We make dispensing machines and sell them through dealers, who install and service them at small electronics factories. Our customers now pot trays of lamps, sensors and power supplies by hand, and want a floor-standing XYZ gantry machine that meters, mixes and dispenses two-component glue.

1. Travel 700 x 700 x 100 mm; 500 mm/s across the table and 100 mm/s vertically. Return to a point within ±0.05 mm, with 1 kg of hose drag at the nozzle.
2. Carry 50 kg of fixtures and work. Parts are filled to the brim and must not spill.
3. Deliver 1 to 12 g/s of mixed compound at any ratio from 1:1 to 10:1 by volume, set at the screen. Compounds weigh about 1.1 g/cm³ and are about 0.5 Pa·s when warm.
4. Hold at least 15 litres of each component, degassed and warmed to 60 °C. Component A carries filler that settles.
5. Mixed compound must be flushed out or thrown away at every break, without opening the valves.
6. Run from a 220 V, 50 Hz, 16 A socket and shop air at 0.5 to 0.7 MPa.
7. Stay within 1,700 mm wide, 1,500 mm deep and 1,800 mm high with everything moving, drum and air hoses apart. Mass up to 600 kg.
8. One stop button must make all drives dead. Opening the cabinet must cut its power.
9. Dealers must be able to change belts, seals and mixing parts with hand tools.
10. We expect 150 a year at a factory cost of 9,000 euros. We are a sheet-metal and machining shop. Tooling money is 5,000 euros in all, and our only machine for work over a metre long takes flat work only.

The designer's answer:

**What the numbers ask of the machine**

The top rate is 12 g/s, or 10.9 cm³/s. At 10:1, 9.9 cm³/s of that is resin. A needle of 1.6 mm bore and 22 mm length takes about 7.5 bar at the full flow and 0.5 Pa·s. Hoses, valve and mixer come on top, so I design for 20 bar and relieve at 22.

The moving masses are estimates: 5 kg for the head, 11 kg for the carriage, 31 kg for the bridge, and 1 kg of hose drag. Speed should build up in a quarter of a second, which is 2 m/s².

**Brimful parts stay still**

A table moving under a fixed bridge is simpler to build, but it would shake 50 kg of brimful parts at every corner. The table therefore stands still and a bridge travels over it. Tanks on the bridge would shorten the hoses but add 33 kg of resin to the 48 kg that move. They go in a bay 412 mm wide at the right, and hoses run overhead.

**Getting the bridge past the table**

Rails beside the table would catch every drip. Mine lie under it, 780 mm apart. A cross plate on four size 20 guide blocks joins two 15.9 mm aluminium uprights, which pass the table edges with 8 mm to spare. The table stands on four pillars inside this loop. With 50 kg at its centre, its 6.35 mm plate and three ribs, taken as one beam, sag about 0.3 mm over the 974 mm between pillars, and in fact rather more, since the middle rib has no pillar at its ends. That is harmless, since the load is at rest.

The beam is a 40 x 140 mm aluminium extrusion with a web behind each rail. Carriage, head and hose drag weigh 167 N, which bends its 956 mm span by about 0.008 mm.

The 900 mm Y rails must hold 700 mm of travel and 169.5 mm of blocks. The price is a short base: the blocks stand 92 mm apart under a beam 397 mm above the rail seats, so any play grows about fourfold at the beam.

**Belts for the plane, a screw for the head**

Servos with encoders on X and Y would confirm position, but the cost aim rules them out. Steppers drive 20-tooth, 5 mm pitch pulleys directly, 100 mm a turn, so 500 mm/s is only 300 rpm.

- Y: 48 kg x 2 m/s² = 96 N, against 190 N running. One motor turns a cross shaft with two belts, so that both sides of the bridge are pulled.
- X: 17 kg x 2 m/s² = 34 N, against 90 N. The pulley has a bearing on each side, and the motor gives it only torque.
- Z: 6 kg weighs 59 N, against 450 N from a 16 x 10 ball screw. A screw of this lead runs back under load, so the motor has a 1 N·m brake, worth about 630 N at the screw.

A full step is 0.5 mm of belt, so accuracy rests on microsteps. With 4.5 N·m holding, or 283 N at the belt, a 0.05 mm error corresponds to 44 N of friction on Y. On X it is 20 N. Guides, seals and the 10 N of hose drag must together stay below that.

**Metering without a pause**

A single plunger would have to stop and refill. Each component gets two opposed 15.9 mm plungers on one ball-screw slide, so that one fills while the other delivers. The area is 198 mm², so 9.9 cm³/s needs 50 mm/s of the 60 available. At 20 bar the plunger takes 396 N of the drive's 700 N. Two servos make the ratio a setting. The cost is a dip in flow at each reversal, every 50 mm of stroke.

**Where A meets B**

The components run through separate galleries, valves and gaskets, and first meet in the bell of a disposable mixing tube. A static mixer depends on flow to do its work, and 1 g/s at 10:1 gives it little. I drive the element at up to 2,000 rpm; 0.2 N·m at that speed is 42 W.

The valve poppets shut upward and draw the last drop back. Their seats are 6 mm wide at the mouth, so that resin at 22 bar pushes a shut poppet open with at most 20 N, and a 30 N spring holds it shut without air; a mouth of 6.4 mm would make that 28 N and leave the spring next to nothing. The margin is to be tested. At 0.5 MPa the 16 mm cylinders push with 100 N, but spring and resin push an open poppet back with about 73 N, and more as the spring is compressed, so whether it stays open is to be tested. Solvent enters one channel and purging air the other, both behind the seats.

**Tanks that can be evacuated**

Each tank is 275 mm inside and 421 mm deep, 25 litres to the rim. The overfill probe trips at about 19 litres. Vacuum presses the lid down with about 6 kN. Tank A has a 30 rpm stirrer for the filler. Each tank has a 500 W heating band, and the hoses are heated as well.

**Making 150 a year**

Moulds and castings would use up the tooling money, so panels and skins are laser-cut and folded, and blocks are milled from bar and plate. Beam, cross rails and fixture rails are sawn from extrusions. Their three dies, a former for the funnels and drilling jigs are the special tooling. Wetted metal is stainless steel, apart from the anodised aluminium head and brass fittings.

The Y rails need straight seats over 900 mm, and the finished frame won't go on the large machine. The bed frame of two lintels, two bearers and two rail pads is therefore welded flat, milled in one set-up, and only then welded between the posts. That last weld can still pull the seats, so they must be measured afterwards.

Rails, ball screws, bearings, motors and, but for one small valve board, the controls are catalogue parts that dealers can order.

**Cables, hoses and the stop circuit**

Drag chains carry the gantry cables. Resin, solvent and air run in a 48 mm sleeve from a mast to the head. The electrics sit at the front, and a partition keeps them from the wet side. The stop button opens a safety relay, which drops the contactor ahead of all drives. Seven door switches trip the main switch when a panel, the hatch, the console or the deck comes off. Console and deck are screwed down, but without a switch a hex key would open them with the mains live.

**Assembly and service**

Frame first, then electrics, pumps and services. The bed goes in with its shaft and idlers, then the complete bridge, Z axis and head. Table, console, tanks and panels follow. For an X belt, the front strip draws out to the left through the upright. One nut frees the mixing tube.

**Check against the brief**

1. Travel: met, 700 x 700 x 100 mm. Speed: met. With friction at the limits above, Y needs 140 N of 190 N and X 54 N of 90 N; 100 mm/s on Z is 600 rpm, at 59 N of 450 N. Return within ±0.05 mm: to be tested, as there are no encoders on X, Y or Z.
2. 50 kg: met. Load and table stress the plate and ribs to about 30 MPa, and the steel yields at 235 MPa. No spilling: the work never moves, but how far the bridge shakes the cabinet is to be tested.
3. 12 g/s and the ratio range: met on pump speed. Mixer pressure loss, mixing quality and accuracy at 1 g/s and 10:1, where the hardener plunger creeps at 0.4 mm/s, are to be tested.
4. 15 litres: met, about 19. Degassing, 60 °C and whether the stirrer keeps the filler up: to be tested. Vent and dryer cocks are opened by hand before dispensing.
5. Flushing: met by layout. A cup must be stood on the table, and the roof of the bell wiped. If the solvent is flammable, ignition by the mains parts around its pot has to be ruled out before release.
6. Supply: met. 1,200 W plus 1,060 W of heating is 10.3 A; with the vacuum pump at its 4 A fuse rating it is 14.3 A of 16 A. The air parts suit the stated pressure, but whether the poppets stay open at 0.5 MPa is to be tested.
7. Size: met but for the hose sleeve. About 1,505 mm wide; 1,350 mm deep from the head's hoses at the front limit to the main switch handle; about 1,605 mm high at the sleeve's clamp with the head in its upper holes. How far the slack sleeve loops up when the head is close to the mast is to be tested; standing upright, its 1,250 mm would pass the limit of 1,800 mm. Mass: met, but the parts as drawn come to about 510 kg and not the specified 460 kg, so the first machine is weighed.
8. Stop: met. Doors: met for panels, hatch, console and deck, which each hold a door switch closed. Missed for the table: four screws free it, and under it a window of 260 x 630 mm in the bed plate opens the wet side with the mains live. Two cooling fans run on after a stop. X and Y have no brakes and coast, at worst into rubber buffers. Guarding: missed, as the bridge has no fence, and the dealer can't be left to judge guarding on site.
9. Hand tools: met by layout for seals, mixing parts and the X belt. Missed for the Y belts, which mean lifting off the table, whose plate alone weighs 50 kg. Times are to be tested.
10. Cost and tooling: not costed. The steppers, folded sheet and catalogue parts serve them, but parts, hours and tooling must be priced against the 9,000 and 5,000 euros.

Two more weak spots: at its lowest the needle clears the work stops by only 5 mm, and a stalled pump servo can reach 2,000 N, enough to bend its bearing retainer.

**Still to be changed**

The model that follows lacks these changes, and all five hold up its release:

1. Fence the bridge in, with a front door that works the safety relay and stays locked until the bridge is at rest. Room, mass and cost have to be worked out.
2. Split the table plate into two halves, each about 25 kg without its ribs, for two people to lift. The joint needs pillars clear of the cross shaft, and the sag a new sum.
3. Put a door switch under each half of the table, in the same loop as the others.
4. Guide the sleeve's slack so that it stays under 1,800 mm.
5. Limit the pump servos' torque, or thicken the 3 mm bearing retainers to bear 2,000 N.

design.py (build123d, millimetres) builds the pieces and their assembly, and ends with product, the parts list, where each made piece names the folder of its shop programs. Its other words: bodies: what moves as one, the first standing still; joins: how the copies of a body hold; joints: a tree, each at 0 in the pose drawn; couples: gears, screws, belts and cables; cables: drawn only; order: each copy with the way it comes from, and how far; show: about six seconds of the product at work; carries: the load of its use; yearly: how many are made in a year; spec: the ratings, loads, sizes and flows of such a product; drives: what moves each axis; tools: tool points with their payload; tolerances: datums, sizes and fits that matter, by piece. Part 1 of 6:

FILE: design.py
"""XYZ gantry glue dispensing machine: two components, dynamic mixer, 700 x 700 x 100 mm of travel."""

import math
from collections import defaultdict, namedtuple
from itertools import cycle

from build123d import *


X, Y, Z = Vector(1, 0, 0), Vector(0, 1, 0), Vector(0, 0, 1)
ORIGIN = Vector(0, 0, 0)


def both(half, about=0):
    return about - half, about + half


def row(count, pitch, about=0):
    return tuple(about + pitch * (k - (count - 1) / 2) for k in range(count))


def grid(xs, ys, zs):
    xs, ys, zs = (v if isinstance(v, tuple) else (v,) for v in (xs, ys, zs))
    return [Vector(x, y, z) for x in xs for y in ys for z in zs]


def ring(radius, angles, z):
    return [Vector(radius, 0, z).rotate(Axis.Z, a) for a in angles]


# ---- Standards
# Threads: major diameter, pitch, tap drill. ISO 261 and ISO 228 (G).
THREADS = {3: (3, 0.5, 2.5), 4: (4, 0.7, 3.3), 5: (5, 0.8, 4.2), 6: (6, 1, 5), 8: (8, 1.25, 6.8), 10: (10, 1.5, 8.5),
           16: (16, 2, 14), "M12x1": (12, 1, 11), "M22x1.5": (22, 1.5, 20.5), "M24x1.5": (24, 1.5, 22.5),
           "M40x1.5": (40, 1.5, 38.5), "G1/8": (9.73, 0.907, 8.8), "G1/4": (13.16, 1.337, 11.8),
           "G3/8": (16.66, 1.337, 15.5), "G3/4": (26.44, 1.814, 24.5)}
CLEARANCE = {3: 3.4, 4: 4.5, 5: 5.5, 6: 6.6, 8: 9, 10: 11}
CAP_HEAD = {3: (5.5, 2.5), 4: (7, 3), 5: (8.5, 4), 6: (10, 5), 8: (13, 6)}  # ISO 4762: head, key
BUTTON_HEAD = {3: (5.7, 1.65, 2), 4: (7.6, 2.2, 2.5), 5: (9.5, 2.75, 3)}  # ISO 7380: head, height, key
SUNK_HEAD = 2.24  # ISO 10642: head over thread diameter
BEARING_PRESS, SOFT_PRESS = 0.01, 0.08  # interference of bearing seats (N7), and of hoses and plastic hubs
SLIP, SPIGOT_PLAY = 0.02, 0.04  # taken off a shaft that is bonded or slides into its bearings, and off a spigot
DOWEL = (5, 24)  # ISO 2338, m6 in H7
SET_SCREW, FLAT, LEAD_IN = {4: 6, 5: 8, 6: 8}, 0.5, 0.5  # lengths of the set screws, depth of the flats under them, chamfer of seats
WASHER = {5: (10, 5.3, 1), 6: (12, 6.4, 1.6)}  # ISO 7089
RIVET_NUT, RIVET_RIM, RIVET_GRIP = {4: (6.1, 9), 5: (7.1, 10.5), 6: (9.1, 12)}, 0.6, 3.5  # body and length as set; the thread starts under the grip
STUD = 8  # of standoffs and buffers
SQUEEZE = 0.2  # of gaskets and lip seals, which are drawn free

SKIN, SHEET, STOUT, THICK = 1.21, 1.52, 2.28, 3.04
PLATE_5, PLATE_6, PLATE_10, PLATE_13, PLATE_16 = 4.76, 6.35, 9.53, 12.7, 15.88
TUBE, TUBE_WALL, SMALL_TUBE, SMALL_WALL = 38.1, 3, 19.05, 2
BEND_R = {SKIN: 1.6, SHEET: 1.6, STOUT: 2.5, THICK: 4, PLATE_5: 5}

# Profile guides of the HG and MGN series: rail, then block
Guide = namedtuple("Guide", "width height pitch screw sunk block_w block_h block_l across along depth under")
HG20 = Guide(20, 17.5, 60, 5, 8.5, 44, 30, 77.5, 32, 36, 6, 4.6)
HG15 = Guide(15, 15, 60, 4, 5.3, 34, 28, 61.4, 26, 26, 5, 4.3)
MGN15 = Guide(15, 10, 40, 3, 4.5, 32, 16, 42, 25, 20, 4, 4)

# socket: from the face, 0 in the rear end; offset: of the shaft from the middle of the face, toward -y
Motor = namedtuple("Motor", "frame length flange pitch screw pilot shaft reach socket offset", defaults=[0])
Y_MOTOR = Motor(86, 80, 10, 69.6, 5, 73, 14, 32, 0)  # NEMA 34
X_MOTOR = Motor(57, 76, 5, 47.14, 4, 38.1, 8, 21, 30)  # NEMA 23; it stands back from the pulley by a coupling
Z_MOTOR = Motor(57, 111, 5, 47.14, 4, 38.1, 8, 21, 48)  # NEMA 23 with brake
MIX_MOTOR = Motor(57, 60, 5, 47.14, 4, 38.1, 8, 21, 48)  # NEMA 23 face
PUMP_MOTOR = Motor(60, 120, 7, 49.5, 4, 50, 14, 30, 108)  # 60 mm servo flange, PCD 70
STIR_MOTOR = Motor(90, 66, 10, 73.5, 6, 34, 15, 32, 85, 18)  # 90 mm parallel-shaft gearhead, PCD 104

Coupling = namedtuple("Coupling", "d length driven motor screw")  # outside, the two bores and the set screws
X_COUPLING, Y_COUPLING, Z_COUPLING = Coupling(25, 30, 8, 8, 4), Coupling(32, 40, 12, 14, 6), Coupling(25, 30, 10, 8, 4)
PUMP_COUPLING, MIX_COUPLING, STIR_COUPLING = Coupling(30, 34, 10, 14, 5), Coupling(19, 25, 5, 8, 4), Coupling(40, 32, 15, 15, 6)
COUPLING_SCREW = 6  # from each end
SHAFT_BEARING, X_BEARING, MIX_BEARING, STIR_BEARING = (12, 28, 8), (8, 16, 5), (5, 16, 5), (15, 32, 9)  # 6001 and 7001; 688; 625; 6002
STEM_SEAL, MIX_SEAL, PLUNGER_SEAL, STIR_SEAL = (5, 11, 4), (5, 8, 2.5), (15.875, 25.4, 6.4), (15.875, 28.6, 6.4)

# HTD 5M, 20 teeth
TEETH, BELT_PITCH, PULLEY_D, PULLEY_FLANGE, BELT_BACK = 20, 5, 30.7, 36, 1.5
PULLEY_RIM, PULLEY_HUB, TOOTH_W, TOOTH_H = 1.5, 8, 3.2, 2.2
BELT_GRIP = BELT_BACK - 0.2  # what a clamp leaves of the belt's back
X_BELT, Y_BELT = 20, 25

# ---- Cabinet
WIDTH, DEPTH = 1500, 1100
SILL_Z, WAIST, APRON_TOP, CONSOLE_Z, DECK_Z = 125, 715, 807, 959, 1003
SILL_TOP, LINTEL_Z, DECK_RAIL_Z = SILL_Z + TUBE, WAIST - TUBE, DECK_Z - TUBE
FLOOR_TOP, DECK_TOP = SILL_TOP + THICK, DECK_Z + THICK
BAY_X, CONSOLE_D, BAY_POST_TOP, APRON = 1088, 290, 995, STOUT
LONG_RAIL, SIDE_RAIL = WIDTH - 2 * TUBE, DEPTH - 2 * TUBE
BAY_RAILS_X = (BAY_X + SHEET + TUBE / 2, WIDTH - SHEET - TUBE / 2)
BAY_POSTS_Y = (CONSOLE_D - TUBE / 2, DEPTH - APRON - TUBE / 2)
BAY_MID = (BAY_X + WIDTH) / 2
SLOPE = math.degrees(math.atan2(DECK_Z - CONSOLE_Z, CONSOLE_D))
FASCIA_L = math.hypot(DECK_Z - CONSOLE_Z, CONSOLE_D)
JOISTS_X, DECK_BEARERS_Y = row(3, 520, WIDTH / 2), (CONSOLE_D + TUBE / 2, 700, 1041)
FLOOR_INSET, PARTITION_TOP = 22, 985
FOOT_PAD, FOOT_INSET, FOOT_D, FOOT_THREAD = 110, 50, 80, (52, 135)
CASTOR_AT, CASTOR_PITCH, CASTOR_H = (165, 75), 56, 108
PANEL_FLANGE, PANEL_GAP, PANEL_LIFT, PEG_Y, CATCH_Y, CATCH_PITCH = 21, 2, 5, 12, 28, 32
Panel = namedtuple("Panel", "opening top middle pulls pull_z pegs")  # middle: along its side of the cabinet
FRONT_PANEL = Panel(LONG_RAIL, LINTEL_Z, 0, 421, 604, 550)
LEFT_PANEL = Panel(SIDE_RAIL, LINTEL_Z, 0, 300, 604, 400)
DOOR = Panel(DEPTH - APRON - TUBE - CONSOLE_D, DECK_RAIL_Z, (CONSOLE_D - APRON - TUBE) / 2, 245, 895, 310)
DRY_VENTS, WET_VENTS = grid(390, 0, row(12, 14, 200)), grid(0, 0, row(12, 14, 105))  # in the left panel
PULL, PULL_HOLE = (76, 44), (68, 36)
HATCH_X, HATCH_W, HATCH_TOP, HATCH_CATCHES, HATCH_INSET, HATCH_LAP = 1294, 250, 842, 85, APRON - SHEET, 12
DOOR_SWITCH, EARTH_TAB = (20, (24, 46), 20), (48, 70)  # the tab's place beside and under the switch
DECK_SWITCH_Y, CONSOLE_SWITCH_Y, SWITCH_PLATE = 600, 147, (24, (4, 38))
FAN_AT, FAN_PITCH, FAN_DEPTH, GUARD_WIRE, GRILLE_RINGS, GRILLE_SLOT = (167, 612), 105, 38, 1.6, (15, 25, 35, 45, 55), 5
PLATE_AT, RATING_PLATE, RATING_HOLES = (167, 420), (150, 100), (140, 90)
GROMMETS, GROMMET_D = ((1420, 468), (480, 468), (1040, 680)), 50  # x and z in the partition
MAINS_AT, EXHAUST_AT, BAY_FAN_AT = (1200, 780), (1285, 750), (1385, 860)  # x and z in the rear apron
MAIN_SWITCH, MAIN_SCREWS_Z, MAIN_HANDLE_Z, CORD_Y = (100, 80, (-25, 105)), 70, 45, 45  # from the hole in the apron
PLUG_AT = (1050, DEPTH + CORD_Y, 27)  # on the floor
GAP_X, GAP_SCREWS_Y, GAP_SCREW_Z = 1000, row(3, 400, DEPTH / 2), APRON_TOP + 10

# Console, along the slope from its front left corner
FASCIA_RAIL = (20, 240)
FASCIA_RAILS_X = both((WIDTH - BAY_X - SMALL_TUBE) / 2 - SHEET, BAY_MID - BAY_X)
FASCIA_SCREWS_Y = (35, 225)
SCREEN_AT, SCREEN_BEZEL, SCREEN_HOLE, SCREEN_SCREWS = (124, 132), (210, 168), (192, 138), (180, 154)
STOP_AT, KEY_AT, RESET_AT, START_AT = (281, 207), (336, 220), (291, 74), (354, 74)
BUTTON_HOLE = 22.3  # IEC 60947-5-1

# ---- Table and fixtures
GANTRY_X, TABLE_W, TABLE_D, TABLE_Z, TABLE_EDGE = 500, 940, 1090, 840, 30
TABLE_UNDER, RIB, RIB_WALL = TABLE_Z - SKIN - PLATE_6, 22.225, 2.5
RIBS_X, CROSS_RIBS_Y = row(3, 365), both(415)
PILLAR = 31.75
PILLARS = grid(both(330), -487, 0) + grid(both(400), 487, 0)  # from the middle of the table
PILLAR_HOLE = 15
CROSS_RAIL, CROSS_RAILS_Y, CROSS_RAIL_X, CROSS_RAIL_FLOOR = (880, 30, 15), (-445, 255), 15, 3
CROSS_RAIL_SCREWS = row(4, 280)
T_SLOT, T_LIP, T_NUT = (8.2, 16), 2.5, (16, 15, 5)
FIXTURE_Y, FIXTURE_W, FIXTURE_H, FIXTURE_GROOVE = (-520, 335), 14, 26, (2, both(4, 16))
LEDGE_H, RIGHT_LEDGE, LEFT_LEDGE = 8, 8, 4
FIXTURES_X, STOPS_Y = (-388, -150, 76, 286), (-45, -125, -48, -88)
STOP_BLOCK, STOP_ROOF = (28, 30, 21), 4

# ---- Y axis, from the bed plate's top under the middle of the table
Y_RANGE, X_RANGE, Z_RANGE = (-530, 170), (-375, 325), (-40, 60)
BED_TOP, BED_X, BED_WINDOW = WAIST + PLATE_6, (-435, 586), (both(130), (-230, 400))  # the plate roofs the electrics
BEARER_X, BEARER_W, BED_SCREW_X, BED_SCREWS_Y = 377, 76.2, 358, row(4, 290)
Y_RAIL, Y_RAILS_X, Y_BLOCKS = 900, both(390), both(46)
PAD_W, PAD_L, PAD_SEAT, PAD_SHOULDER, PAD_ROOM = 25.4, 910, 4, (4, 2), 7  # seat over the bed; shoulder's width and height; room for the welds
PAD_X = (HG20.width / 2 + PAD_SHOULDER[0] - PAD_W, HG20.width / 2 + PAD_SHOULDER[0])
Y_BELTS_X, Y_SHAFT_Y, Y_IDLER_Y, Y_AXLE_Z = 210, 485, -480, 44
Y_SHAFT_BAR, Y_SHAFT_SHOULDER, Y_SHAFT_ENDS, Y_SHAFT_FLATS = 15.875, 172, (-226, 248), 186
Y_SEAT, Y_SEAT_END, Y_JOURNAL = 12.01, 182, 11.98  # ground: m5 under the bearings, f7 under pulleys and coupling
PILLOW_X, PILLOW_T, PILLOW_HALF, PILLOW_SEAT, EAR_H, EAR_W = 166, 18, 22, 14.3, 14.5, 18
Y_STAND_X, Y_STAND_T, Y_STAND_HALF, Y_COUPLING_X = 268, 15, 44, 230
IDLER_FOOT, IDLER_W, IDLER_SLOTS = 86, 64, grid((22, 72), both(16), 0)
Y_BUFFER, SMALL_BUFFER = (25, 40, 6), (15, 20, 5)  # diameter, height, stud
HOME_SWITCH, HOME_PITCH, Y_HOME, LEAD_HOLE, LEAD_RUN = (26, 12, 10), 18, (300, -420), 9, 30
CHAIN_X, Y_CHAIN_END, CHAIN_PITCH = 540, -20, 24
TROUGH_X, TROUGH_Y, TROUGH_Z, TROUGH_H = (510, BAY_X - GANTRY_X), (-240, 500), -53, 40  # sunk, so that the drag chain bends to R48

# ---- Bridge, from the middle of the beam's rail face
BEAM_Y, BEAM_Z = 748, 1122
BEAM_L, BEAM_H, BEAM_T, BEAM_WALL, BEAM_WEB, BEAM_FRONT = 956, 140, 40, 6, 12, -48
X_RAIL, X_RAILS_Z, X_BLOCKS = 840, both(46), both(32)
X_PULLEY_X, X_BELT_Y, X_HOME = 438, -16, (-390, -6)
PULLEY_BLOCK, PULLEY_FRONT, PULLEY_WINDOW, PULLEY_SPIGOT = (26, 68), -42.5, ((-36.5, -3), both(22)), (25, 5.5)
PULLEY_SCREWS, PULLEY_SCREW_GRIP = grid(both(7), 0, both(28)), 14
X_REAR_BEARING_Y, X_COUPLING_Y, X_SHAFT_END, X_SHAFT_FLATS = -1, 8, 17.5, ((-35.5, -28.5), (9, 17.5))
X_BUFFERS, BUFFER_POST = grid(0, -35, X_RAILS_Z), 50
BEAM_END_Y, COVER_SCREWS_X, TRAY_SCREWS_X, TRAY_SCREW_Z = (8, 32), row(4, 290), row(3, 360, -40), -25
UPRIGHT_T, UPRIGHT_BACK, UPRIGHT_TOE, UPRIGHT_KNEE, UPRIGHT_FOOT = PLATE_16, 42, -126, -317, -373
CROSS_W, CROSS_T, CROSS_Y = 152.4, 18.5, -18
CROSS_UNDER = PAD_SEAT + HG20.block_h  # 3 clear of the teeth of the belts' return runs
CROSS_Z = BED_TOP + CROSS_UNDER - BEAM_Z
CROSS_END_Y, CROSS_DOWELS_Y = row(4, 36, -24), row(2, 72, -24)
CROSS_NOTCH, CROSS_NOTCH_R = 7, 8  # clears the Y motor and its stand while the rear buffers give
CROSS_NOTCH_X = (Y_STAND_X - CROSS_NOTCH_R, Y_STAND_X + Y_STAND_T + Y_MOTOR.length + CROSS_NOTCH_R)
JAW_L, Y_JAW_W, Y_JAW_SCREWS, Y_CAP_T, Y_GROOVE = 72, 50, (38, 44), 8, Y_BELT + 4
JAW_TEETH = row(14, BELT_PITCH)  # seven for each end of the belt
Y_JAW_T = Y_AXLE_Z + PULLEY_D / 2 - CROSS_UNDER - CROSS_T
X_JAW_T, X_CAP_T, X_JAW_D, X_JAW_SCREWS_X, X_JAW_SCREW_Z, X_GROOVE = 10, 9, 23, both(28), 9, X_BELT + 8
X_LUG, X_CLAMP_SCREWS, SADDLE_WINDOW = (30, 13), grid(both(9), -5, 0), (both(21), (5, 27))  # the lug reaches through the saddle
STRIP_H, STRIP_T, COVER_LIP = 74, PLATE_5, 16
COVER_BAR, COVER_BAR_L, STRIP_SCREWS_Z, BAR_SCREWS_Z = 12.7, 64, both(14), both(25)
COVER_BAR_Y = BEAM_FRONT + STRIP_T + COVER_BAR / 2
DUCT_W, DUCT_PROUD, DUCT_Z, DUCT_SCREWS_Z = 140, 4, (-287, -77), (-262, -110)  # a finger's room over the rear apron
TRAY_X, TRAY_D, TRAY_Z, TRAY_WALLS = (-460, 380), 92, -68, (54, 24)
CHAIN_ARM_Y, CHAIN_ARM_Z, CHAIN_ARM_SCREW_Z = 12, -339, -350
TENSIONER, TENSION_Y = ((-26, 12), 20, 24), 16
SADDLE_W, SADDLE_H, SADDLE_T, SADDLE_LIP, SADDLE_SCREWS_X = 112, 130, 10, -51, both(16)

# ---- Screw module of the Z axis and the pumps, from the ball screw's shoulder; its base lies toward +y
CARRIAGE_X, SCREW_Z, BASE_Y, Z_PLATE_T = 525, 1241, 36, 10
SCREW_Y = BEAM_Y + SADDLE_LIP - Z_PLATE_T - BASE_Y
MODULE_W, MODULE_FRONT = 100, -25
SCREW_D, SCREW_LEAD, SCREW_L, SCREW_END = 16, 10, 236, 44
NUT_D, NUT_L, NUT_FLANGE, NUT_HOLES = 28, 47, 10, ring(19, (45, 135, 225, 315), 0)  # DIN 69051 size 16
MINI_RAIL, MINI_RAIL_Z, MINI_RAILS_X, MINI_BLOCKS = 250, -131, both(32), both(24)
BLOCK_Z, RETAINER, RETAINER_PITCH, SPACER = (-5, 15.8), 44, 32, (17, 12.1, 6)
RETAINER_Z = 2 * SHAFT_BEARING[2]  # 0.2 clear of the block, so that it bears on the outer rings
BLOCK_SCREWS_X, COUPLING_Z, MOUNT_T, Z_MOTOR_Z, PUMP_MOTOR_Z = both(40), 31, 12, 70, 78
SCREW_STEP = COUPLING_Z - 1  # a pump's coupling butts on it, so that the servo's shaft ends short of its bore's floor
SLIDE_Z, SLIDE_W, SLIDE_BODY, SLIDE_WING, SLIDE_FRONT, RIB_FRONT, RIB_W = (-45, 55), 98, 76, 8.5, -23, -31, 12
SLIDE_SCREWS_Z, Z_SLIDE_AT = (-35, 15), -147
SLIDE_BACK = BASE_Y - MGN15.block_h
Z_FOOT, Z_BUFFERS, Z_HOME = (-271, -259), grid(both(32), -10, 0), -38
Z_COVER_SCREWS = (-240, -150, -49, 35)
Z_COVER_FRONT, Z_COVER_RETURN, HOOD_Y, HOOD_Z, HOOD_NOTCH, SKIRT = -28, 11.5, (34, 130), (-41, 133), (2, 89), (65, -197)
Z_VENTS = grid(0, 93, row(6, 9, 0))
CABLE_BOX, CABLE_BOX_Y, CABLE_BOX_Z, X_CHAIN_END = (101.6, 76.2), HOOD_Y[1] + SMALL_TUBE, (-56, 118), -25
BOX_SPACERS = grid(both(34), HOOD_Y[1] + SMALL_TUBE / 2, -36)
CABLE_PORT, CABLE_PORT_D, HOOD_GLAND, HOOD_SCREWS_Z, Z_LEAD_HOLE = (10, 85), 25, (13.5, 90), (-25, 115), Z_HOME + 16
HOOD_SOCKET = Vector(38.5, 98, HOOD_Z[1])
GUARD_W, GUARD_D, GUARD_SCREWS = 96, 76, grid(both(12), BASE_Y + Z_PLATE_T, (-245, -210))
SHELF_Y, SHELF_Z, SHELF_W, SHELF_TAIL, ISLAND_SCREWS_Y = (-190, 0), 118, 52, (50, 42, 76), (-175, -35)
SHELF_SCREWS = [Vector(0, 0, Z_MOTOR_Z - MOUNT_T / 2), Vector(0, BASE_Y + Z_PLATE_T / 2, 50)]  # into the motor mount and the Z plate

# ---- Head, from the nozzle axis at the underside of the valve block
HEAD_Z, HEAD_PLATE_W, HEAD_PLATE_T, HEAD_PLATE_Z, HEAD_TONGUE = 1140, 90, PLATE_10, (-88, 245), (26, -170)
VALVE_W, VALVE_Y, VALVE_H = 60, (-120, 30), 35
HEAD_Y = SCREW_Y + RIB_FRONT - HEAD_PLATE_T - VALVE_Y[1]
HEAD_HOLES_Z = tuple(SCREW_Z + Z_SLIDE_AT + SLIDE_SCREWS_Z[0] - HEAD_Z + 25 * k for k in range(-1, 3))
VALVE_SCREWS = grid(both(14), VALVE_Y[1], 18)
VALVES_X, STEM_Y, INLET_Y, FLUSH_Y, GALLERY_Z = both(15), -70, -102, -35, 16
SEAT_Z, VALVE_SEAT, SEAT_CONE, STEM_BUSH = 8, (STEM_SEAL[1] + 0.03, 5.6, 3), 0.2, (STEM_SEAL[1] - SPIGOT_PLAY, STEM_SEAL[0], 4)
OUTLETS_X, CHANNEL_W, CHANNEL_H, PORT_D, PORT_LEAN = both(9.5), 3.6, 1.5, 3.3, 26
BASE_FRONT, BASE_T, BASE_POCKET, BASE_SPIGOT = -91, 19, 12, (8, 2.5)
BASE_SCREWS, BASE_SCREW_GRIP = grid(both(24.5), (-85, -46, 14), 0), 12.5
HEAD_GASKET, GASKET_EYE, GASKET_TAIL = 2.5, (18, 12), 10
GASKET_RECESS = HEAD_GASKET * (1 - SQUEEZE)
CYLINDER, CYLINDER_H, CYLINDER_BORE, CYLINDER_ROD, VALVE_LIFT = 29, 22, 16, 8, 4
CYLINDER_HOLES, CYLINDER_POST = (Vector(10, 10, 0), Vector(-10, -10, 0)), (6.35, 3.4, 14)
CYLINDER_Z = VALVE_H + SHEET + CYLINDER_POST[2]
STEM_D, STEM_L, STEM_THREAD, STEM_FLATS = STEM_SEAL[0] - SPIGOT_PLAY, 36.5, 6, (4, 5)  # from the seat's underside; flats: across and long
POPPET, WAIST_D, WAIST_Z = (7.5, -3), 2.5, (11, 14)
MIX_POST, MIX_PLATE_T = (9.525, 4.5, 34.5), 10
MIX_SPACER, MIX_SPACER_MOUTH, DRAIN, WEEP_Z = (15.875, 8.8, 11), 12.5, (13, 6), 8
MIX_SEAT = 2 * MIX_BEARING[2] + MIX_SPACER[2]
MIX_D, MIX_SHAFT, MIX_FLATS, MIX_GROOVE, MIX_COUPLING_Z = MIX_BEARING[0], (-24, 57), 10, (4.2, (-18, -16.5)), 45
MIX_COLLAR, MIX_COLLAR_Z, MIX_RELIEF = 7.938, both(MIX_SPACER[2] / 2, VALVE_H - MIX_SEAT / 2), (4.7, 0.8)  # between the inner rings
MIX_FIT, MIX_JOURNAL = MIX_D + BEARING_PRESS / 2, MIX_D - SLIP  # ground: m5 under the bearings, f7 where they slide on
BELL_Z, BELL_T, NOZZLE_Z = BASE_POCKET - BASE_T, 4, -210
MIX_NUT, MIX_NUT_BORE, MIX_NUT_THREAD, MIX_NUT_NECK, MIX_NUT_L = 28.575, 18.5, 8, 3, 26
FLUSH_NIPPLE, FLUSH_UNION = Vector(18, 0, 21), (55, 67)  # the union's shoulder and the end of its tail
PURGE_LEAN = 65  # the air valve leans forward, and so stays under the valve shelf when the head is set high and Z is up
HEAD_BOX, HEAD_BOX_Z, SLEEVE = (88, 30, 50), 220, (48, 40)
SLEEVE_POST, POST_Y, POST_Z = (12.7, 19.05), 30.5, (195, 322)  # on the right edge of the head plate
POST_SCREWS = grid(HEAD_PLATE_W / 2, VALVE_Y[1] + HEAD_PLATE_T / 2, (205, 235))
HOLDER_SCREWS, HOLDER_BAND = grid(HEAD_PLATE_W / 2 + SLEEVE_POST[0], POST_Y, (298, 314)), (3, 20)
HOLDER_AT = Vector(HOLDER_SCREWS[0].X - SLEEVE[0] / 2, POST_Y, 354)

# ---- Metering pump, in the screw module's frame
PUMP_X, PUMP_BASE_W, PUMP_BASE_Z, PUMP_BOLTS = 1000, 170, (-274, 84), grid(both(75), BASE_Y, (-200, 60))
PUMP_SLIDE_AT, PUMP_STROKE, PUMP_HOME, PLUNGER_Y = -128, 25, -52, -62
YOKE_Z, YOKE_LUG, YOKE_T = sum(SLIDE_SCREWS_Z) / 2, 28, 10
STAND_GAP, STAND_T, STAND_W, STAND_WINDOW, STAND_SCREWS_X = 110, 20, 124, (88, -14), both(53)
PLUNGER_D, PLUNGER_L, PLUNGER_STUD, PLUNGER_BUSH = PLUNGER_SEAL[0], 162, 13, (PLUNGER_SEAL[1] - SPIGOT_PLAY, 16, 10)
BARREL, BARREL_L, BARREL_BORE, BARREL_PORT, BLEED_PORT = 50.8, 88, (20, 76), 60, 70
BARREL_PITCH, BARREL_HOLE, BARREL_WELL, BARREL_GRIP = 36, 7.5, 11.5, 48  # the holes are wide, so that the barrel centres itself on its plunger
CHECK_L, RELIEF_L, STRAINER_L, NIPPLE, SWIVEL = 36, 60, 73, 10, (-9, 4)  # G3/8 nipples and swivel nuts with the 60 degree cone of ISO 8434-6
FEED_HOSE, DELIVERY_HOSE, FERRULE = 18, 13, 3  # hoses of 13 and 10 bore; a ferrule is so much larger

# ---- Tanks, from the deck's top
TANK_X, TANKS_Y = 1297, {"A": 875, "B": 500}
LID_D, TANK_GASKET, GASKET_D = 344, 5, 304
LID_Z = PLATE_13 + TANK_GASKET * (1 - SQUEEZE)  # the lid comes down on the rim of the shell
TANK_D, TANK_Z, TANK_BOTTOM_D, DECK_HOLE, HEATER_Z = 280, (-404, LID_Z), 288, 292, (-380, -200)  # 25 litres
LID_TOP = LID_Z + PLATE_16
BOLT_R, CLAMP_ANGLES, FLANGE_ANGLES = 159, (40, 130, 220, 310), (62, 152, 242, 332)
PORTS = {"A": dict(funnel=(0, 120), suction=(80, 45), vent=(50, -85), level=(-70, 85), gauge=(-110, 20), vacuum=(-20, -115), dryer=(-95, -85)),
         "B": dict(funnel=(71, 50), suction=(-51, -42), vent=(-115, -45), level=(-5, 60), gauge=(-75, 55), vacuum=(-30, 118))}
LOW_LEVEL = (80, 0)
Valve = namedtuple("Valve", "d height lever")
FILL_VALVE, LINE_VALVE, PORT_DEPTH = Valve(46, 86, 105), Valve(34, 56, 85), 12
COCK_BALL, DRYER_COCK = 16, 36
FUNNEL_D, FUNNEL_H, FUNNEL_FOOT, FUNNEL_BORE, FUNNEL_HEEL, NECK_D, NECK_H = 128, 62, 34, 19, 3, 31.75, 36
ELBOW_H, BARB, HOSE = 28, (22, 55), (32, 25)
STIR_POST, STIR_STUD, STIR_POST_THREAD = (15.875, 84), 8.5, 12
STIR_AT, STIR_BAR, STIR_SHAFT, PADDLES_Z = Y * -STIR_MOTOR.offset, 15.875, (-400, 51), (-370, -190)  # from the lid's top
STIR_HOUSING, STIR_SPIGOT, STIR_SCREWS, STIR_SCREW_GRIP = (50, 32), 2.5, 37, 22
STIR_SHOULDER, STIR_SPACER, STIR_COUPLING_Z = 4, (31.75, 25, 10), 35.5
STIR_SLEEVE = (19.05, 15.5, STIR_SPACER[2])  # between the inner rings, as the spacer lies between the outer ones
CIRCLIP, CIRCLIP_GROOVE = (19, 14.3, 1), 1.1  # DIN 471 size 15
PADDLE, PADDLE_TIP, PADDLE_ANGLE, PADDLE_PITCH, PADDLE_FLAT = (130, 40), 45, 35, 20, 6
DECK_SCREWS_Y = (320, 676, 806, 1045)
COLUMN, COLUMN_AT, COLUMN_H, MAST_Z = (50.8, 101.6), (1115.4, 741), 200, (16, 290)
MAST_AT = Vector(COLUMN_AT) + Vector(COLUMN[0], -COLUMN[1] - SMALL_TUBE) / 2
SLEEVE_AT, KNOB_AT, COUPLER_AT = (1154, 640), (1146, 362), (1338, 312)
HEATER_BOX = (56, 100, 55)
DECK_GLANDS, AIR_AT, DECK_EARTH = ((1146, 1003), (1165, 737), (1200, 660)), (1440, 660), (1200, 1078)

# ---- Electrics and services
BACKPLATE_X, BACKPLATE_Z, BACKPLATE_SPACER = (560, 1390), (210, 650), (12.7, 6.6, 16)
BACKPLATE_Y = CONSOLE_D - SHEET - BACKPLATE_SPACER[2] - STOUT
BACKPLATE_BOLTS = grid((580, 975, 1370), 0, (225, 640))
DIN_Z, DIN_L, DIN_X, DIN_SCREWS, DRIVES_Z = 560, 790, 975, row(4, 250), 330  # top hat rail to IEC 60715, 35 x 7.5
Device = namedtuple("Device", "w h d places")
DIN_DEVICES = {"Fuse block": Device(36, 60, 60, (1352,)), "Breaker": Device(36, 85, 70, (1314,)), "Contactor": Device(45, 80, 85, (1265,)),
               "Safety relay": Device(23, 100, 110, (1215,)), "Solid-state relay": Device(23, 90, 100, row(5, 26, 1127)),
               "Control supply": Device(40, 125, 113, (1035,)), "Temperature module": Device(30, 90, 75, (995,)), "PLC": Device(130, 90, 75, (910,)),
               "Motion controller": Device(140, 100, 50, (765,)), "Terminal strip": Device(90, 50, 45, (640,))}
DRIVE_DEVICES = {"Drive supply": Device(115, 190, 50, (1280,)), "Servo driver": Device(45, 160, 140, (1160, 1095)),
                 "Stepper driver": Device(48, 140, 97, row(3, 65, 945)), "Mixer driver": Device(35, 110, 75, (810,))}
TRUNKING, TRUNKING_Z, TRUNKING_SLOTS = (60, 40), GROMMETS[0][1], row(39, 20)
BOARD, BOARD_HOLES, BOARD_X, BOARD_STANDOFF = (110, 70, 1.6), (50, 34), 675, 10
BOARD_TERMINALS, TERMINAL_Y = dict(zip(("supply", "inputs", "manifold", "island", "brake"), row(5, 20))), 30
PLATE_EARTH, FRAME_EARTH = Vector(590, 0, 320), Vector(525, 235, 0)
VACUUM_AT, VACUUM_FEET, TRAP_H = (420, 880), grid(both(100), both(75), 0), 130
VACUUM_INLET, VACUUM_OUTLET = grid((55, 125), 0, 210)
SOLVENT_AT, SOLVENT_FEET = (420, 520), ring(105, (30, 150, 270), 0)
AIR_SET_AT, MANIFOLD_AT, AIR_PITCH = (150, 520), (310, 520), 80  # x and z on the partition


# ---- Features. Each works on the part that is being built.

CUT = Mode.SUBTRACT


def facing(at, way, x_dir=None):
    """The place at a point whose z axis looks along way."""
    return Plane(at, x_dir=x_dir, z_dir=way).location


def block(xs, ys, zs, r=0, along=Z, mode=Mode.ADD):
    """A box between limits; r rounds the edges that run along one axis."""
    low, size = Vector(xs[0], ys[0], zs[0]), Vector(xs[1] - xs[0], ys[1] - ys[0], zs[1] - zs[0])
    plane = Plane(low + size / 2 - along * size.dot(along) / 2, x_dir=Y if along == X else X, z_dir=along)
    w, h = abs(size.dot(plane.x_dir)), abs(size.dot(plane.y_dir))
    with BuildSketch(plane) as section:
        RectangleRounded(w, h, r) if r else Rectangle(w, h)
    extrude(section.sketch, size.dot(along), dir=along, mode=mode)


def prism(corners, along, span, mode=Mode.ADD):
    """An outline extruded over a span of one axis. Corners are in the other two coordinates; a third number rounds one."""
    plane = Plane.YZ if along == X else Plane.XZ if along == Y else Plane.XY
    with BuildSketch(Plane(along * span[0], plane.x_dir, plane.z_dir)) as section:
        with BuildLine():
            Polyline([c[:2] for c in corners], close=True)
        make_face()
        for u, v, r in (c for c in corners if len(c) == 3):
            fillet(section.vertices().sort_by_distance((u, v, 0))[0], r)
    extrude(section.sketch, span[1] - span[0], dir=along, mode=mode)


def tube(xs, ys, zs, along, wall=TUBE_WALL):
    block(xs, ys, zs, wall, along)
    block(*(s if along == axis else (s[0] + wall, s[1] - wall) for s, axis in zip((xs, ys, zs), (X, Y, Z))), mode=CUT)


def turned(profile, points=(ORIGIN,), way=Z, mode=Mode.ADD):
    """A profile of (diameter, height) revolved about way at each point."""
    with BuildSketch(Plane.XZ) as section:
        with BuildLine():
            Polyline([(d / 2, z) for d, z in profile], close=True)
        make_face()
    body = revolve(section.sketch, Axis.Z, mode=Mode.PRIVATE)
    with Locations([facing(p, way) for p in points]):
        add(body, mode=mode)


def boss(points, way, d, length, mode=Mode.ADD):
    with Locations([facing(p, way) for p in points]):
        Cylinder(d / 2, length, align=(Align.CENTER, Align.CENTER, Align.MIN), mode=mode)


def disc(d, z0, z1, mode=Mode.ADD):
    boss([Z * z0], Z, d, z1 - z0, mode)


def hexagon(across, z0, z1, mode=Mode.ADD):
    with BuildSketch(Plane.XY.offset(z0)) as section:
        RegularPolygon(across / 2, 6, major_radius=False)
    extrude(section.sketch, z1 - z0, mode=mode)


def drill(points, way, d, depth):
    boss(points, way, d, depth, CUT)


def point_of(d):
    """Length of a 118 degree drill point."""
    return 0.3 * d


def drill_blind(points, way, d, depth):
    turned([(0, 0), (d, 0), (d, depth), (0, depth + point_of(d))], points, way, CUT)


def tap_through(points, way, size, depth):
    drill(points, way, THREADS[size][0], depth)


def tap_blind(points, way, size, depth):
    d, pitch, core = THREADS[size]
    floor = depth + 2.5 * pitch
    turned([(0, 0), (d, 0), (d, depth), (core, depth), (core, floor), (0, floor + point_of(core))], points, way, CUT)


def counterbore(points, way, size, through, depth=None):
    """A hole for a cap screw; the head lies half a millimetre under the face unless depth says otherwise."""
    drill(points, way, CLEARANCE[size], through)
    drill(points, way, CAP_HEAD[size][0] + 0.8, depth or size + 0.5)


def countersink(points, way, size, through):
    head, d = SUNK_HEAD * size, CLEARANCE[size]
    turned([(0, 0), (head, 0), (d, (head - d) / 2), (d, through), (0, through)], points, way, CUT)


def rivet_nut_shape(points, way, size, depth, mode=CUT):
    """The hole for a flush rivet nut, or its body."""
    d = RIVET_NUT[size][0]
    turned([(0, 0), (d + 2 * RIVET_RIM, 0), (d, RIVET_RIM), (d, depth), (0, depth)], points, way, mode)


def seat(points, way, d, depth):
    """A bore for a bearing, seal or pilot, with its lead-in."""
    turned([(0, 0), (d + 2 * LEAD_IN, 0), (d, LEAD_IN), (d, depth), (0, depth)], points, way, CUT)


def dowel_holes(points, way, depth):
    """Reamed blind holes with their lead-in."""
    d, floor = DOWEL[0], depth + 1
    turned([(0, 0), (d + 2 * LEAD_IN, 0), (d, LEAD_IN), (d, floor), (0, floor + point_of(d))], points, way, CUT)


def slots(points, way, along, length, width, depth):
    with BuildSketch(*[Plane(p, x_dir=along, z_dir=way) for p in points]) as section:
        SlotOverall(length, width)
    extrude(section.sketch, depth, dir=way, mode=CUT)


def setback(t):
    """From the outer corner of a square bend to where the sheet is flat."""
    return BEND_R[t] + t


def flange(a, b, inward, up, height, t):
    """A square bend and its flange along the outer corner a to b of a sheet that lies toward inward."""
    a, b, r = Vector(a), Vector(b), setback(t)
    with BuildSketch(Plane(a, x_dir=inward, z_dir=inward.cross(up))) as section:
        with Locations((r, r)):
            Circle(r)
            Circle(r - t, mode=CUT)
        Rectangle(r, r, align=Align.MIN, mode=Mode.INTERSECT)
        with Locations((0, r)):
            Rectangle(t, height - r, align=Align.MIN)
    extrude(section.sketch, (b - a).length, dir=(b - a).normalized())


def hose_line(way, straight, points):
    """The points that a hose passes, and its direction at each."""
    points = [way * straight, *map(Vector, points)]
    chords = [(b - a).normalized() for a, b in zip(points, points[1:])]
    return points, [way, *((a + b).normalized() for a, b in zip(chords, chords[1:])), chords[-1]]


def hose(way, straight, points, d, bore, ribs=None):
    """A hose that leaves the origin straight along way and then curves through points, two tangent arcs to each.
    ribs: their diameter, width and pitch, and the plain length at the start."""
    points, ways = hose_line(way, straight, points)
    with BuildLine() as path:
        Line(ORIGIN, points[0])
        for a, b, u, v in zip(points, points[1:], ways, ways[1:]):
            ahead, turn = (b - a).dot(u + v), 2 * (1 - u.dot(v))
            leg = (math.sqrt(ahead ** 2 + turn * (b - a).length ** 2) - ahead) / turn
            middle = (a + u * leg + b - v * leg) / 2
            TangentArc(a, middle, tangent=u)
            TangentArc(middle, b, tangent=b - v * leg - middle)
    with BuildSketch(Plane(ORIGIN, z_dir=way)) as section:
        Circle(d / 2)
        Circle(bore / 2, mode=CUT)
    sweep(section.sketch, path.wire(), clean=False)
    if ribs:
        crest, width, pitch, plain = ribs
        with BuildSketch() as band:
            Circle(crest / 2)
            Circle((d + bore) / 4, mode=CUT)
        rib = extrude(band.sketch, width / 2, both=True, mode=Mode.PRIVATE)
        stations = [(edge, t) for edge in path.edges() for n in [round(edge.length / pitch)] for t in row(n, 1 / max(n, 1), 0.5)]
        with Locations([facing(edge @ t, edge % t) for edge, t in stations if (edge @ t).length > plain]):
            add(rib, clean=False)


def square(pitch, z=0):
    return grid(both(pitch / 2), both(pitch / 2), z)


def rail_holes(guide, length, about=0):
    return row(int((length - 20) // guide.pitch) + 1, guide.pitch, about)


def pairs(middles, pitch):
    return tuple(v for m in middles for v in both(pitch / 2, m))


def shifted(points, by):
    return [p + Vector(by) for p in points]


# ---- Frame. Sills and lintels have their outer face at y = 0.

def side_tube(length):
    tube(both(length / 2), (0, TUBE), (0, TUBE), X)


def post(height, size=TUBE, wall=TUBE_WALL):
    with BuildPart() as p:
        tube(both(size / 2), both(size / 2), (0, height), Z, wall)
    return p.part


def peg_points(panel):
    return grid(both(panel.pegs, panel.middle), PEG_Y, TUBE)


def catch_points(spread, middle=0, z=0):
    """Screws of two magnetic catches and of the door switch between them."""
    return grid(pairs(row(3, spread, middle), CATCH_PITCH), CATCH_Y, z)


HATCH_POINTS = shifted(catch_points(HATCH_CATCHES, HATCH_X - WIDTH / 2, TUBE), Y * HATCH_INSET)
DOOR_POINTS = grid(WIDTH - CATCH_Y - BAY_RAILS_X[1], pairs(row(3, DOOR.pegs, DEPTH / 2 + DOOR.middle), CATCH_PITCH), 0)
SWITCH_POINTS = grid(both(CATCH_PITCH / 2), CATCH_Y, 0)  # of a door switch without catches
DECK_SWITCH_POINTS = grid(-TUBE / 2, both(CATCH_PITCH / 2, DECK_SWITCH_Y), TUBE + SHEET - CATCH_Y)
BEARER_POINTS = grid(BED_SCREW_X - BEARER_X, BED_SCREWS_Y, TUBE)
DECK_RAIL_POINTS, FASCIA_RAIL_POINTS = grid(0, DECK_SCREWS_Y, TUBE), grid(0, FASCIA_SCREWS_Y, 0)


def sill(length, panel):
    with BuildPart() as p:
        side_tube(length)
        rivet_nut_shape(peg_points(panel), -Z, 4, TUBE_WALL)
    return p.part


def lintel(length, panel, hatch=False):
    with BuildPart() as p:
        side_tube(length)
        rivet_nut_shape(catch_points(panel.pegs), Z, 4, TUBE_WALL)
        if hatch:
            rivet_nut_shape(HATCH_POINTS, -Z, 4, TUBE_WALL)
    return p.part


def make_corner_post():
    return post(WAIST - SILL_Z)


def make_door_post():
    return post(BAY_POST_TOP - SILL_TOP)


def make_bay_post():
    return post(BAY_POST_TOP - WAIST)


def make_long_sill():
    return sill(LONG_RAIL, FRONT_PANEL)


def make_left_sill():
    return sill(SIDE_RAIL, LEFT_PANEL)


def make_right_sill():
    return sill(SIDE_RAIL, DOOR)


def make_front_lintel():
    return lintel(LONG_RAIL, FRONT_PANEL, hatch=True)


def make_rear_lintel():
    return lintel(LONG_RAIL, FRONT_PANEL)


def make_left_lintel():
    return lintel(SIDE_RAIL, LEFT_PANEL)


def make_joist():
    with BuildPart() as p:
        tube(both(TUBE / 2), both(SIDE_RAIL / 2), (0, TUBE), Y)
    return p.part


def make_bed_bearer():
    """It lies under a Y rail, with +x outboard."""
    with BuildPart() as p:
        tube(both(BEARER_W / 2), both(SIDE_RAIL / 2), (0, TUBE), Y)
        rivet_nut_shape(BEARER_POINTS, -Z, 6, TUBE_WALL)
        drill(grid(Y_RAILS_X[1] - BEARER_X, rail_holes(HG20, Y_RAIL), TUBE), -Z, CLEARANCE[8], TUBE_WALL)  # the pad's tap runs out here
        drill(grid(PILLARS[-1].X - BEARER_X, both(PILLARS[-1].Y), TUBE), -Z, 17, TUBE_WALL)  # for the head of a pillar's screw
    return p.part


def make_rail_pad():
    """Welded on a bearer. Seats and shoulders of both pads are milled in one set-up of the welded bed frame."""
    level = PLATE_6 + PAD_SEAT
    with BuildPart() as p:
        block(PAD_X, both(PAD_L / 2), (0, level))
        block((HG20.width / 2, PAD_X[1]), both(PAD_L / 2), (level, level + PAD_SHOULDER[1]))
        tap_through(grid(0, rail_holes(HG20, Y_RAIL), level), -Z, HG20.screw, level)
    return p.part


def make_deck_rail():
    with BuildPart() as p:
        tube(both(TUBE / 2), (CONSOLE_D, DEPTH - APRON - TUBE), (0, TUBE), Y)
        rivet_nut_shape(DECK_RAIL_POINTS, -Z, 5, TUBE_WALL)
        rivet_nut_shape(DOOR_POINTS, Z, 4, TUBE_WALL)
        rivet_nut_shape(DECK_SWITCH_POINTS, X, 4, TUBE_WALL)
    return p.part


def make_deck_bearer():
    with BuildPart() as p:
        tube(both((BAY_RAILS_X[1] - BAY_RAILS_X[0] - TUBE) / 2), both(TUBE / 2), (0, TUBE), X)
    return p.part


def make_fascia_rail():
    with BuildPart() as p:
        tube(both(SMALL_TUBE / 2), FASCIA_RAIL, (-SMALL_TUBE, 0), Y, SMALL_WALL)
        rivet_nut_shape(FASCIA_RAIL_POINTS, -Z, 4, SMALL_WALL)
    return p.part


def make_switch_plate():
    """Welded on the right fascia rail, it carries the console's door switch under z = 0."""
    half, ys = SWITCH_PLATE
    with BuildPart() as p:
        block(both(half), ys, (0, THICK), 3)
        rivet_nut_shape(SWITCH_POINTS, Z, 4, THICK)
    return p.part


def make_foot_pad():
    with BuildPart() as p:
        block((0, FOOT_PAD), (0, FOOT_PAD), (-PLATE_16, 0), 3)
        tap_through(grid(FOOT_INSET, FOOT_INSET, 0), -Z, 16, PLATE_16)
    return p.part


def make_castor_pad():
    with BuildPart() as p:
        block(both(52), both(55), (-PLATE_6, 0), 4)
        tap_through(square(CASTOR_PITCH), -Z, 6, PLATE_6)
    return p.part


def pump_datum(which):
    return Plane((PUMP_X, TANKS_Y[which], FLOOR_TOP + PLATE_10 + BASE_Y), x_dir=Y, z_dir=-X).location


PUMP_FEET = [(pump_datum(which) * Pos(bolt)).position for which in TANKS_Y for bolt in PUMP_BOLTS]
FLOOR_POINTS = [Vector(at.X, at.Y, THICK) for at in PUMP_FEET + shifted(VACUUM_FEET, VACUUM_AT) + shifted(SOLVENT_FEET, SOLVENT_AT)]


def make_floor_pan():
    with BuildPart() as p:
        block((FLOOR_INSET, WIDTH - FLOOR_INSET), (FLOOR_INSET, DEPTH - FLOOR_INSET), (0, THICK))
        for corner in grid((0, WIDTH), (0, DEPTH), 0):
            block(both(TUBE + 5, corner.X), both(TUBE + 5, corner.Y), (0, THICK), 3, mode=CUT)
        block(both(TUBE + 7, WIDTH), both(TUBE / 2 + 5, BAY_POSTS_Y[0]), (0, THICK), 3, mode=CUT)
        rivet_nut_shape(FLOOR_POINTS, -Z, 6, THICK)
        drill([FRAME_EARTH], Z, CLEARANCE[6], THICK)
    return p.part


def make_partition():
    """Keeps the wet side from the electrics: it closes up to the bed plate and the left panel, and is seal welded to the floor."""
    left, step, right = FLOOR_INSET, BAY_RAILS_X[0] + TUBE / 2 + 1, BAY_RAILS_X[1] - TUBE / 2
    with BuildPart() as p:
        prism([(left, FLOOR_TOP), (right, FLOOR_TOP), (right, PARTITION_TOP), (step, PARTITION_TOP), (step, LINTEL_Z), (left, LINTEL_Z)], Y, (0, SHEET))
        block((2 * SHEET, left), (0, SHEET), (SILL_TOP + 2 * PANEL_LIFT, LINTEL_Z - 2 * PANEL_LIFT))
        block((TUBE + 1, BAY_X - 1), (0, SHEET), (LINTEL_Z, WAIST - 1))
        for x in both(BEARER_X, GANTRY_X):
            block(both(BEARER_W / 2 + 1, x), (0, SHEET), (LINTEL_Z, WAIST), mode=CUT)
        drill([Vector(x, 0, z) for x, z in GROMMETS], Y, GROMMET_D, SHEET)
        drill(BACKPLATE_BOLTS, Y, CLEARANCE[6], SHEET)
        for x, z in (AIR_SET_AT, MANIFOLD_AT):
            drill(grid(both(AIR_PITCH / 2, x), 0, z), Y, CLEARANCE[4], SHEET)
    return p.part


def apron(top):
    prism([(0, WAIST), (WIDTH, WAIST), (WIDTH, top), (BAY_X, top), (BAY_X, APRON_TOP), (0, APRON_TOP)], Y, (0, APRON))


def make_front_apron():
    with BuildPart() as p:
        apron(CONSOLE_Z)
        block(both(HATCH_W / 2, HATCH_X), (0, APRON), (WAIST, HATCH_TOP), mode=CUT)
    return p.part


def make_hatch_stop():
    """Welded behind the top of the opening; the hatch bears on it."""
    with BuildPart() as p:
        block(both(HATCH_W / 2), (0, APRON), both(HATCH_LAP), 2, Y)
    return p.part


def fan_grille(plane, t):
    """Ring slots and screw holes for a 120 mm fan, round the origin of a plane."""
    with BuildSketch(plane) as openings:
        for radius in reversed(GRILLE_RINGS):
            Circle(radius + GRILLE_SLOT / 2)
            Circle(radius - GRILLE_SLOT / 2, mode=CUT)
        for angle in (0, 90):
            Rectangle(3 * GRILLE_RINGS[-1], GRILLE_SLOT, rotation=angle, mode=CUT)
        with Locations(square(FAN_PITCH)):
            Circle(CLEARANCE[4] / 2)
    extrude(openings.sketch, t, dir=plane.z_dir, mode=CUT)


MAIN_SCREWS = grid(both(MAIN_SWITCH[0] / 2 - 12), 0, (0, MAIN_SCREWS_Z))


def make_rear_apron():
    with BuildPart() as p:
        apron(DECK_Z)
        drill([Vector(x, 0, z) for x, z in (MAINS_AT, EXHAUST_AT)], Y, BUTTON_HOLE, APRON)
        drill(shifted(MAIN_SCREWS, (MAINS_AT[0], 0, MAINS_AT[1])), Y, CLEARANCE[4], APRON)
        fan_grille(Plane((BAY_FAN_AT[0], 0, BAY_FAN_AT[1]), X, Y), APRON)
    return p.part


def make_left_apron():
    with BuildPart() as p:
        block((0, APRON), (APRON, DEPTH - APRON), (WAIST, APRON_TOP))
    return p.part


def bay_skin():
    prism([(APRON, WAIST), (DEPTH - APRON, WAIST), (DEPTH - APRON, DECK_Z), (CONSOLE_D, DECK_Z), (APRON, CONSOLE_Z)], X, (0, SHEET))


def make_bay_wall():
    with BuildPart() as p:
        bay_skin()
        drill(grid(0, GAP_SCREWS_Y, GAP_SCREW_Z), X, CLEARANCE[4], SHEET)
    return p.part

def make_bay_side():
    with BuildPart() as p:
        bay_skin()
        block((0, SHEET), (CONSOLE_D, DEPTH - APRON - TUBE), (WAIST, DECK_RAIL_Z), mode=CUT)
    return p.part


RATING_SCREWS = grid(0, both(RATING_HOLES[0] / 2), both(RATING_HOLES[1] / 2))


def make_fan_panel():
    with BuildPart() as p:
        block((0, SHEET), (TUBE + 1, CONSOLE_D), (SILL_TOP, WAIST - 1.5))
        fan_grille(Plane((0, *FAN_AT), Y, X), SHEET)
        drill(shifted(RATING_SCREWS, (0, *PLATE_AT)), X, CLEARANCE[3], SHEET)
    return p.part


def make_rating_plate():
    with BuildPart() as p:
        block((0, SKIN), both(RATING_PLATE[0] / 2), both(RATING_PLATE[1] / 2), 3, X)
        drill(RATING_SCREWS, X, CLEARANCE[3], SKIN)
    return p.part


def pull_hole(x, z):
    block(both(PULL_HOLE[0] / 2, x), (0, SHEET), both(PULL_HOLE[1] / 2, z), mode=CUT)


def lift_out_panel(panel, vents=()):
    half, top, r = panel.opening / 2 - PANEL_GAP, panel.top - SILL_TOP - PANEL_LIFT, setback(SHEET)
    with BuildPart() as p:
        block(both(half - r), (0, SHEET), (r, top - r))
        for z, inward in ((0, Z), (top, -Z)):
            flange((r - half, 0, z), (half - r, 0, z), inward, Y, PANEL_FLANGE, SHEET)
        for x, inward in ((-half, X), (half, -X)):
            flange((x, 0, r), (x, 0, top - r), inward, Y, PANEL_FLANGE, SHEET)
        for x in both(panel.pulls):
            pull_hole(x, panel.pull_z - SILL_TOP)
        slots(grid(both(panel.pegs), PEG_Y, 0), Z, X, 12, 8.2, SHEET)  # drop over the pegs
        if vents:
            slots(vents, Y, X, 120, 6, SHEET)
    return p.part


def make_long_panel():
    return lift_out_panel(FRONT_PANEL)


def make_left_panel():
    """The air of the electrics leaves at the front; that of the wet side leaves low, beside the solvent pot."""
    return lift_out_panel(LEFT_PANEL, vents=DRY_VENTS + WET_VENTS)


def make_right_panel():
    return lift_out_panel(DOOR)


def make_hatch():
    with BuildPart() as p:
        block(both(HATCH_W / 2 - 1.5), (0, SHEET), (0, HATCH_TOP - WAIST - 1.5), 2, Y)
        pull_hole(0, (HATCH_TOP - WAIST) / 2)
    return p.part


def make_gap_cover():
    """Closes the cable trough between the table and the tank bay."""
    ends = (APRON + 1, DEPTH - APRON - 1)
    with BuildPart() as p:
        block((GAP_X - BAY_X, -setback(STOUT)), ends, (0, STOUT))
        flange((0, ends[0], 0), (0, ends[1], 0), -X, Z, 22, STOUT)
        drill(grid(0, GAP_SCREWS_Y, GAP_SCREW_Z - APRON_TOP + STOUT), -X, CLEARANCE[5], STOUT)
    return p.part


# ---- Deck and console

TANK_POINTS = [at for y in TANKS_Y.values() for at in shifted(ring(BOLT_R, FLANGE_ANGLES, THICK), (TANK_X, y))]


def make_deck():
    with BuildPart() as p:
        block((BAY_X, WIDTH), (CONSOLE_D, DEPTH), (0, THICK))
        drill(grid(TANK_X, tuple(TANKS_Y.values()), 0), Z, DECK_HOLE, THICK)
        rivet_nut_shape(TANK_POINTS, -Z, 6, THICK)
        drill(grid(BAY_RAILS_X, DECK_SCREWS_Y, 0) + [Vector(DECK_EARTH)], Z, CLEARANCE[6], THICK)
        drill([Vector(SLEEVE_AT)], Z, THREADS["M40x1.5"][0] + 0.5, THICK)
        drill([Vector(at) for at in (KNOB_AT, AIR_AT, *DECK_GLANDS)], Z, BUTTON_HOLE, THICK)
    return p.part


SCREEN_POINTS = grid(both(SCREEN_SCREWS[0] / 2), both(SCREEN_SCREWS[1] / 2), 0)


def make_fascia():
    with BuildPart() as p:
        block((0, WIDTH - BAY_X), (0, FASCIA_L - 0.3), (0, THICK))
        block(both(SCREEN_HOLE[0] / 2, SCREEN_AT[0]), both(SCREEN_HOLE[1] / 2, SCREEN_AT[1]), (0, THICK), mode=CUT)
        drill(shifted(SCREEN_POINTS, SCREEN_AT), Z, CLEARANCE[4], THICK)
        drill(grid(FASCIA_RAILS_X, FASCIA_SCREWS_Y, 0), Z, CLEARANCE[5], THICK)
        drill([Vector(at) for at in (STOP_AT, KEY_AT, RESET_AT, START_AT)], Z, BUTTON_HOLE, THICK)
    return p.part


COLUMN_SCREWS = grid(BAY_RAILS_X[0] - COLUMN_AT[0], tuple(y - COLUMN_AT[1] for y in DECK_SCREWS_Y[1:3]), 0)
HEATER_BOX_SCREWS = grid(0, both(30), 0)


def make_column_foot():
    half, end = COLUMN[0] / 2, COLUMN[1] / 2
    with BuildPart() as p:
        prism([(-half, -end - 22), (half, -end - 22), (half, end), (2, end + 22), (-half, end + 22)], Z, (0, PLATE_6))
        drill(COLUMN_SCREWS, Z, CLEARANCE[5], PLATE_6)
    return p.part


def make_hose_column():
    with BuildPart() as p:
        tube(both(COLUMN[0] / 2), both(COLUMN[1] / 2), (0, COLUMN_H), Z, SMALL_WALL)
    return p.part


def make_column_cap():
    with BuildPart() as p:
        block(both(COLUMN[0] / 2), both(COLUMN[1] / 2), (0, PLATE_5), SMALL_WALL)
        tap_through(HEATER_BOX_SCREWS, Z, 4, PLATE_5)
    return p.part


def make_hose_mast():
    return post(MAST_Z[1] - MAST_Z[0], SMALL_TUBE, SMALL_WALL)


# ---- Table and fixtures

CROSS_RAIL_POINTS = grid(tuple(x + CROSS_RAIL_X for x in CROSS_RAIL_SCREWS), CROSS_RAILS_Y, 0)


def make_table_plate():
    with BuildPart() as p:
        block(both(TABLE_W / 2 - 4), both(TABLE_D / 2 - 4), (0, PLATE_6), 4)
        countersink(shifted(PILLARS, Z * PLATE_6), -Z, 6, PLATE_6)
        tap_through(CROSS_RAIL_POINTS, Z, 4, PLATE_6)
    return p.part


def make_table_rib():
    with BuildPart() as p:
        tube(both(RIB / 2), both(TABLE_D / 2 - 20), (-RIB, 0), Y, RIB_WALL)
    return p.part


def make_table_cross_rib():
    with BuildPart() as p:
        tube(both((RIBS_X[2] - RIB) / 2), both(RIB / 2), (-RIB, 0), X, RIB_WALL)
    return p.part


def make_table_skin():
    w, d, r = TABLE_W / 2, TABLE_D / 2, setback(SKIN)
    with BuildPart() as p:
        block(both(w - r), both(d - r), (-SKIN, 0))
        for side in (-1, 1):
            flange((r - w, side * d, 0), (w - r, side * d, 0), Y * -side, -Z, TABLE_EDGE, SKIN)
            flange((side * w, r - d, 0), (side * w, d - r, 0), X * -side, -Z, TABLE_EDGE, SKIN)
        drill(PILLARS, -Z, PILLAR_HOLE, SKIN)
        drill(CROSS_RAIL_POINTS, -Z, CLEARANCE[5], SKIN)
    return p.part


Y_BUFFER_Z = CROSS_UNDER + Y_BUFFER[0] / 2  # over the guide blocks' end caps


def make_table_pillar():
    with BuildPart() as p:
        block(both(PILLAR / 2), both(PILLAR / 2), (0, TABLE_UNDER - BED_TOP))
        tap_blind([ORIGIN], Z, 8, 18)
        tap_blind([Z * (TABLE_UNDER - BED_TOP)], -Z, 6, 16)
        tap_blind(grid(0, PILLAR / 2, Y_BUFFER_Z), -Y, 6, 12)
    return p.part


def make_cross_rail():
    length, w, h = CROSS_RAIL
    with BuildPart() as p:
        block(both(length / 2), both(w / 2), (0, h))
        block(both(length / 2), both(T_SLOT[0] / 2), (CROSS_RAIL_FLOOR, h), mode=CUT)
        block(both(length / 2), both(T_SLOT[1] / 2), (CROSS_RAIL_FLOOR, h - T_LIP), mode=CUT)
        drill(grid(CROSS_RAIL_SCREWS, 0, 0), Z, CLEARANCE[4], CROSS_RAIL_FLOOR)
    return p.part


def make_fixture_rail():
    """A work tray lies level on the facing ledges of two rails; the stop's screws bear in the groove."""
    w, h, (deep, (low, high)) = FIXTURE_W / 2, FIXTURE_H, FIXTURE_GROOVE
    with BuildPart() as p:
        block(both(w), FIXTURE_Y, (0, h))
        block((-w - LEFT_LEDGE, w + RIGHT_LEDGE), FIXTURE_Y, (0, LEDGE_H))
        block((w - deep, w), FIXTURE_Y, (low, high), mode=CUT)
        drill(grid(0, CROSS_RAILS_Y, 0), Z, CLEARANCE[5], h)
        drill(grid(w + RIGHT_LEDGE / 2, CROSS_RAILS_Y, 0), Z, CLEARANCE[4], LEDGE_H)  # for a tray's locating pin
    return p.part


STOP_SCREWS = grid(STOP_BLOCK[0] / 2, both(8), sum(FIXTURE_GROOVE[1]) / 2 - FIXTURE_H)
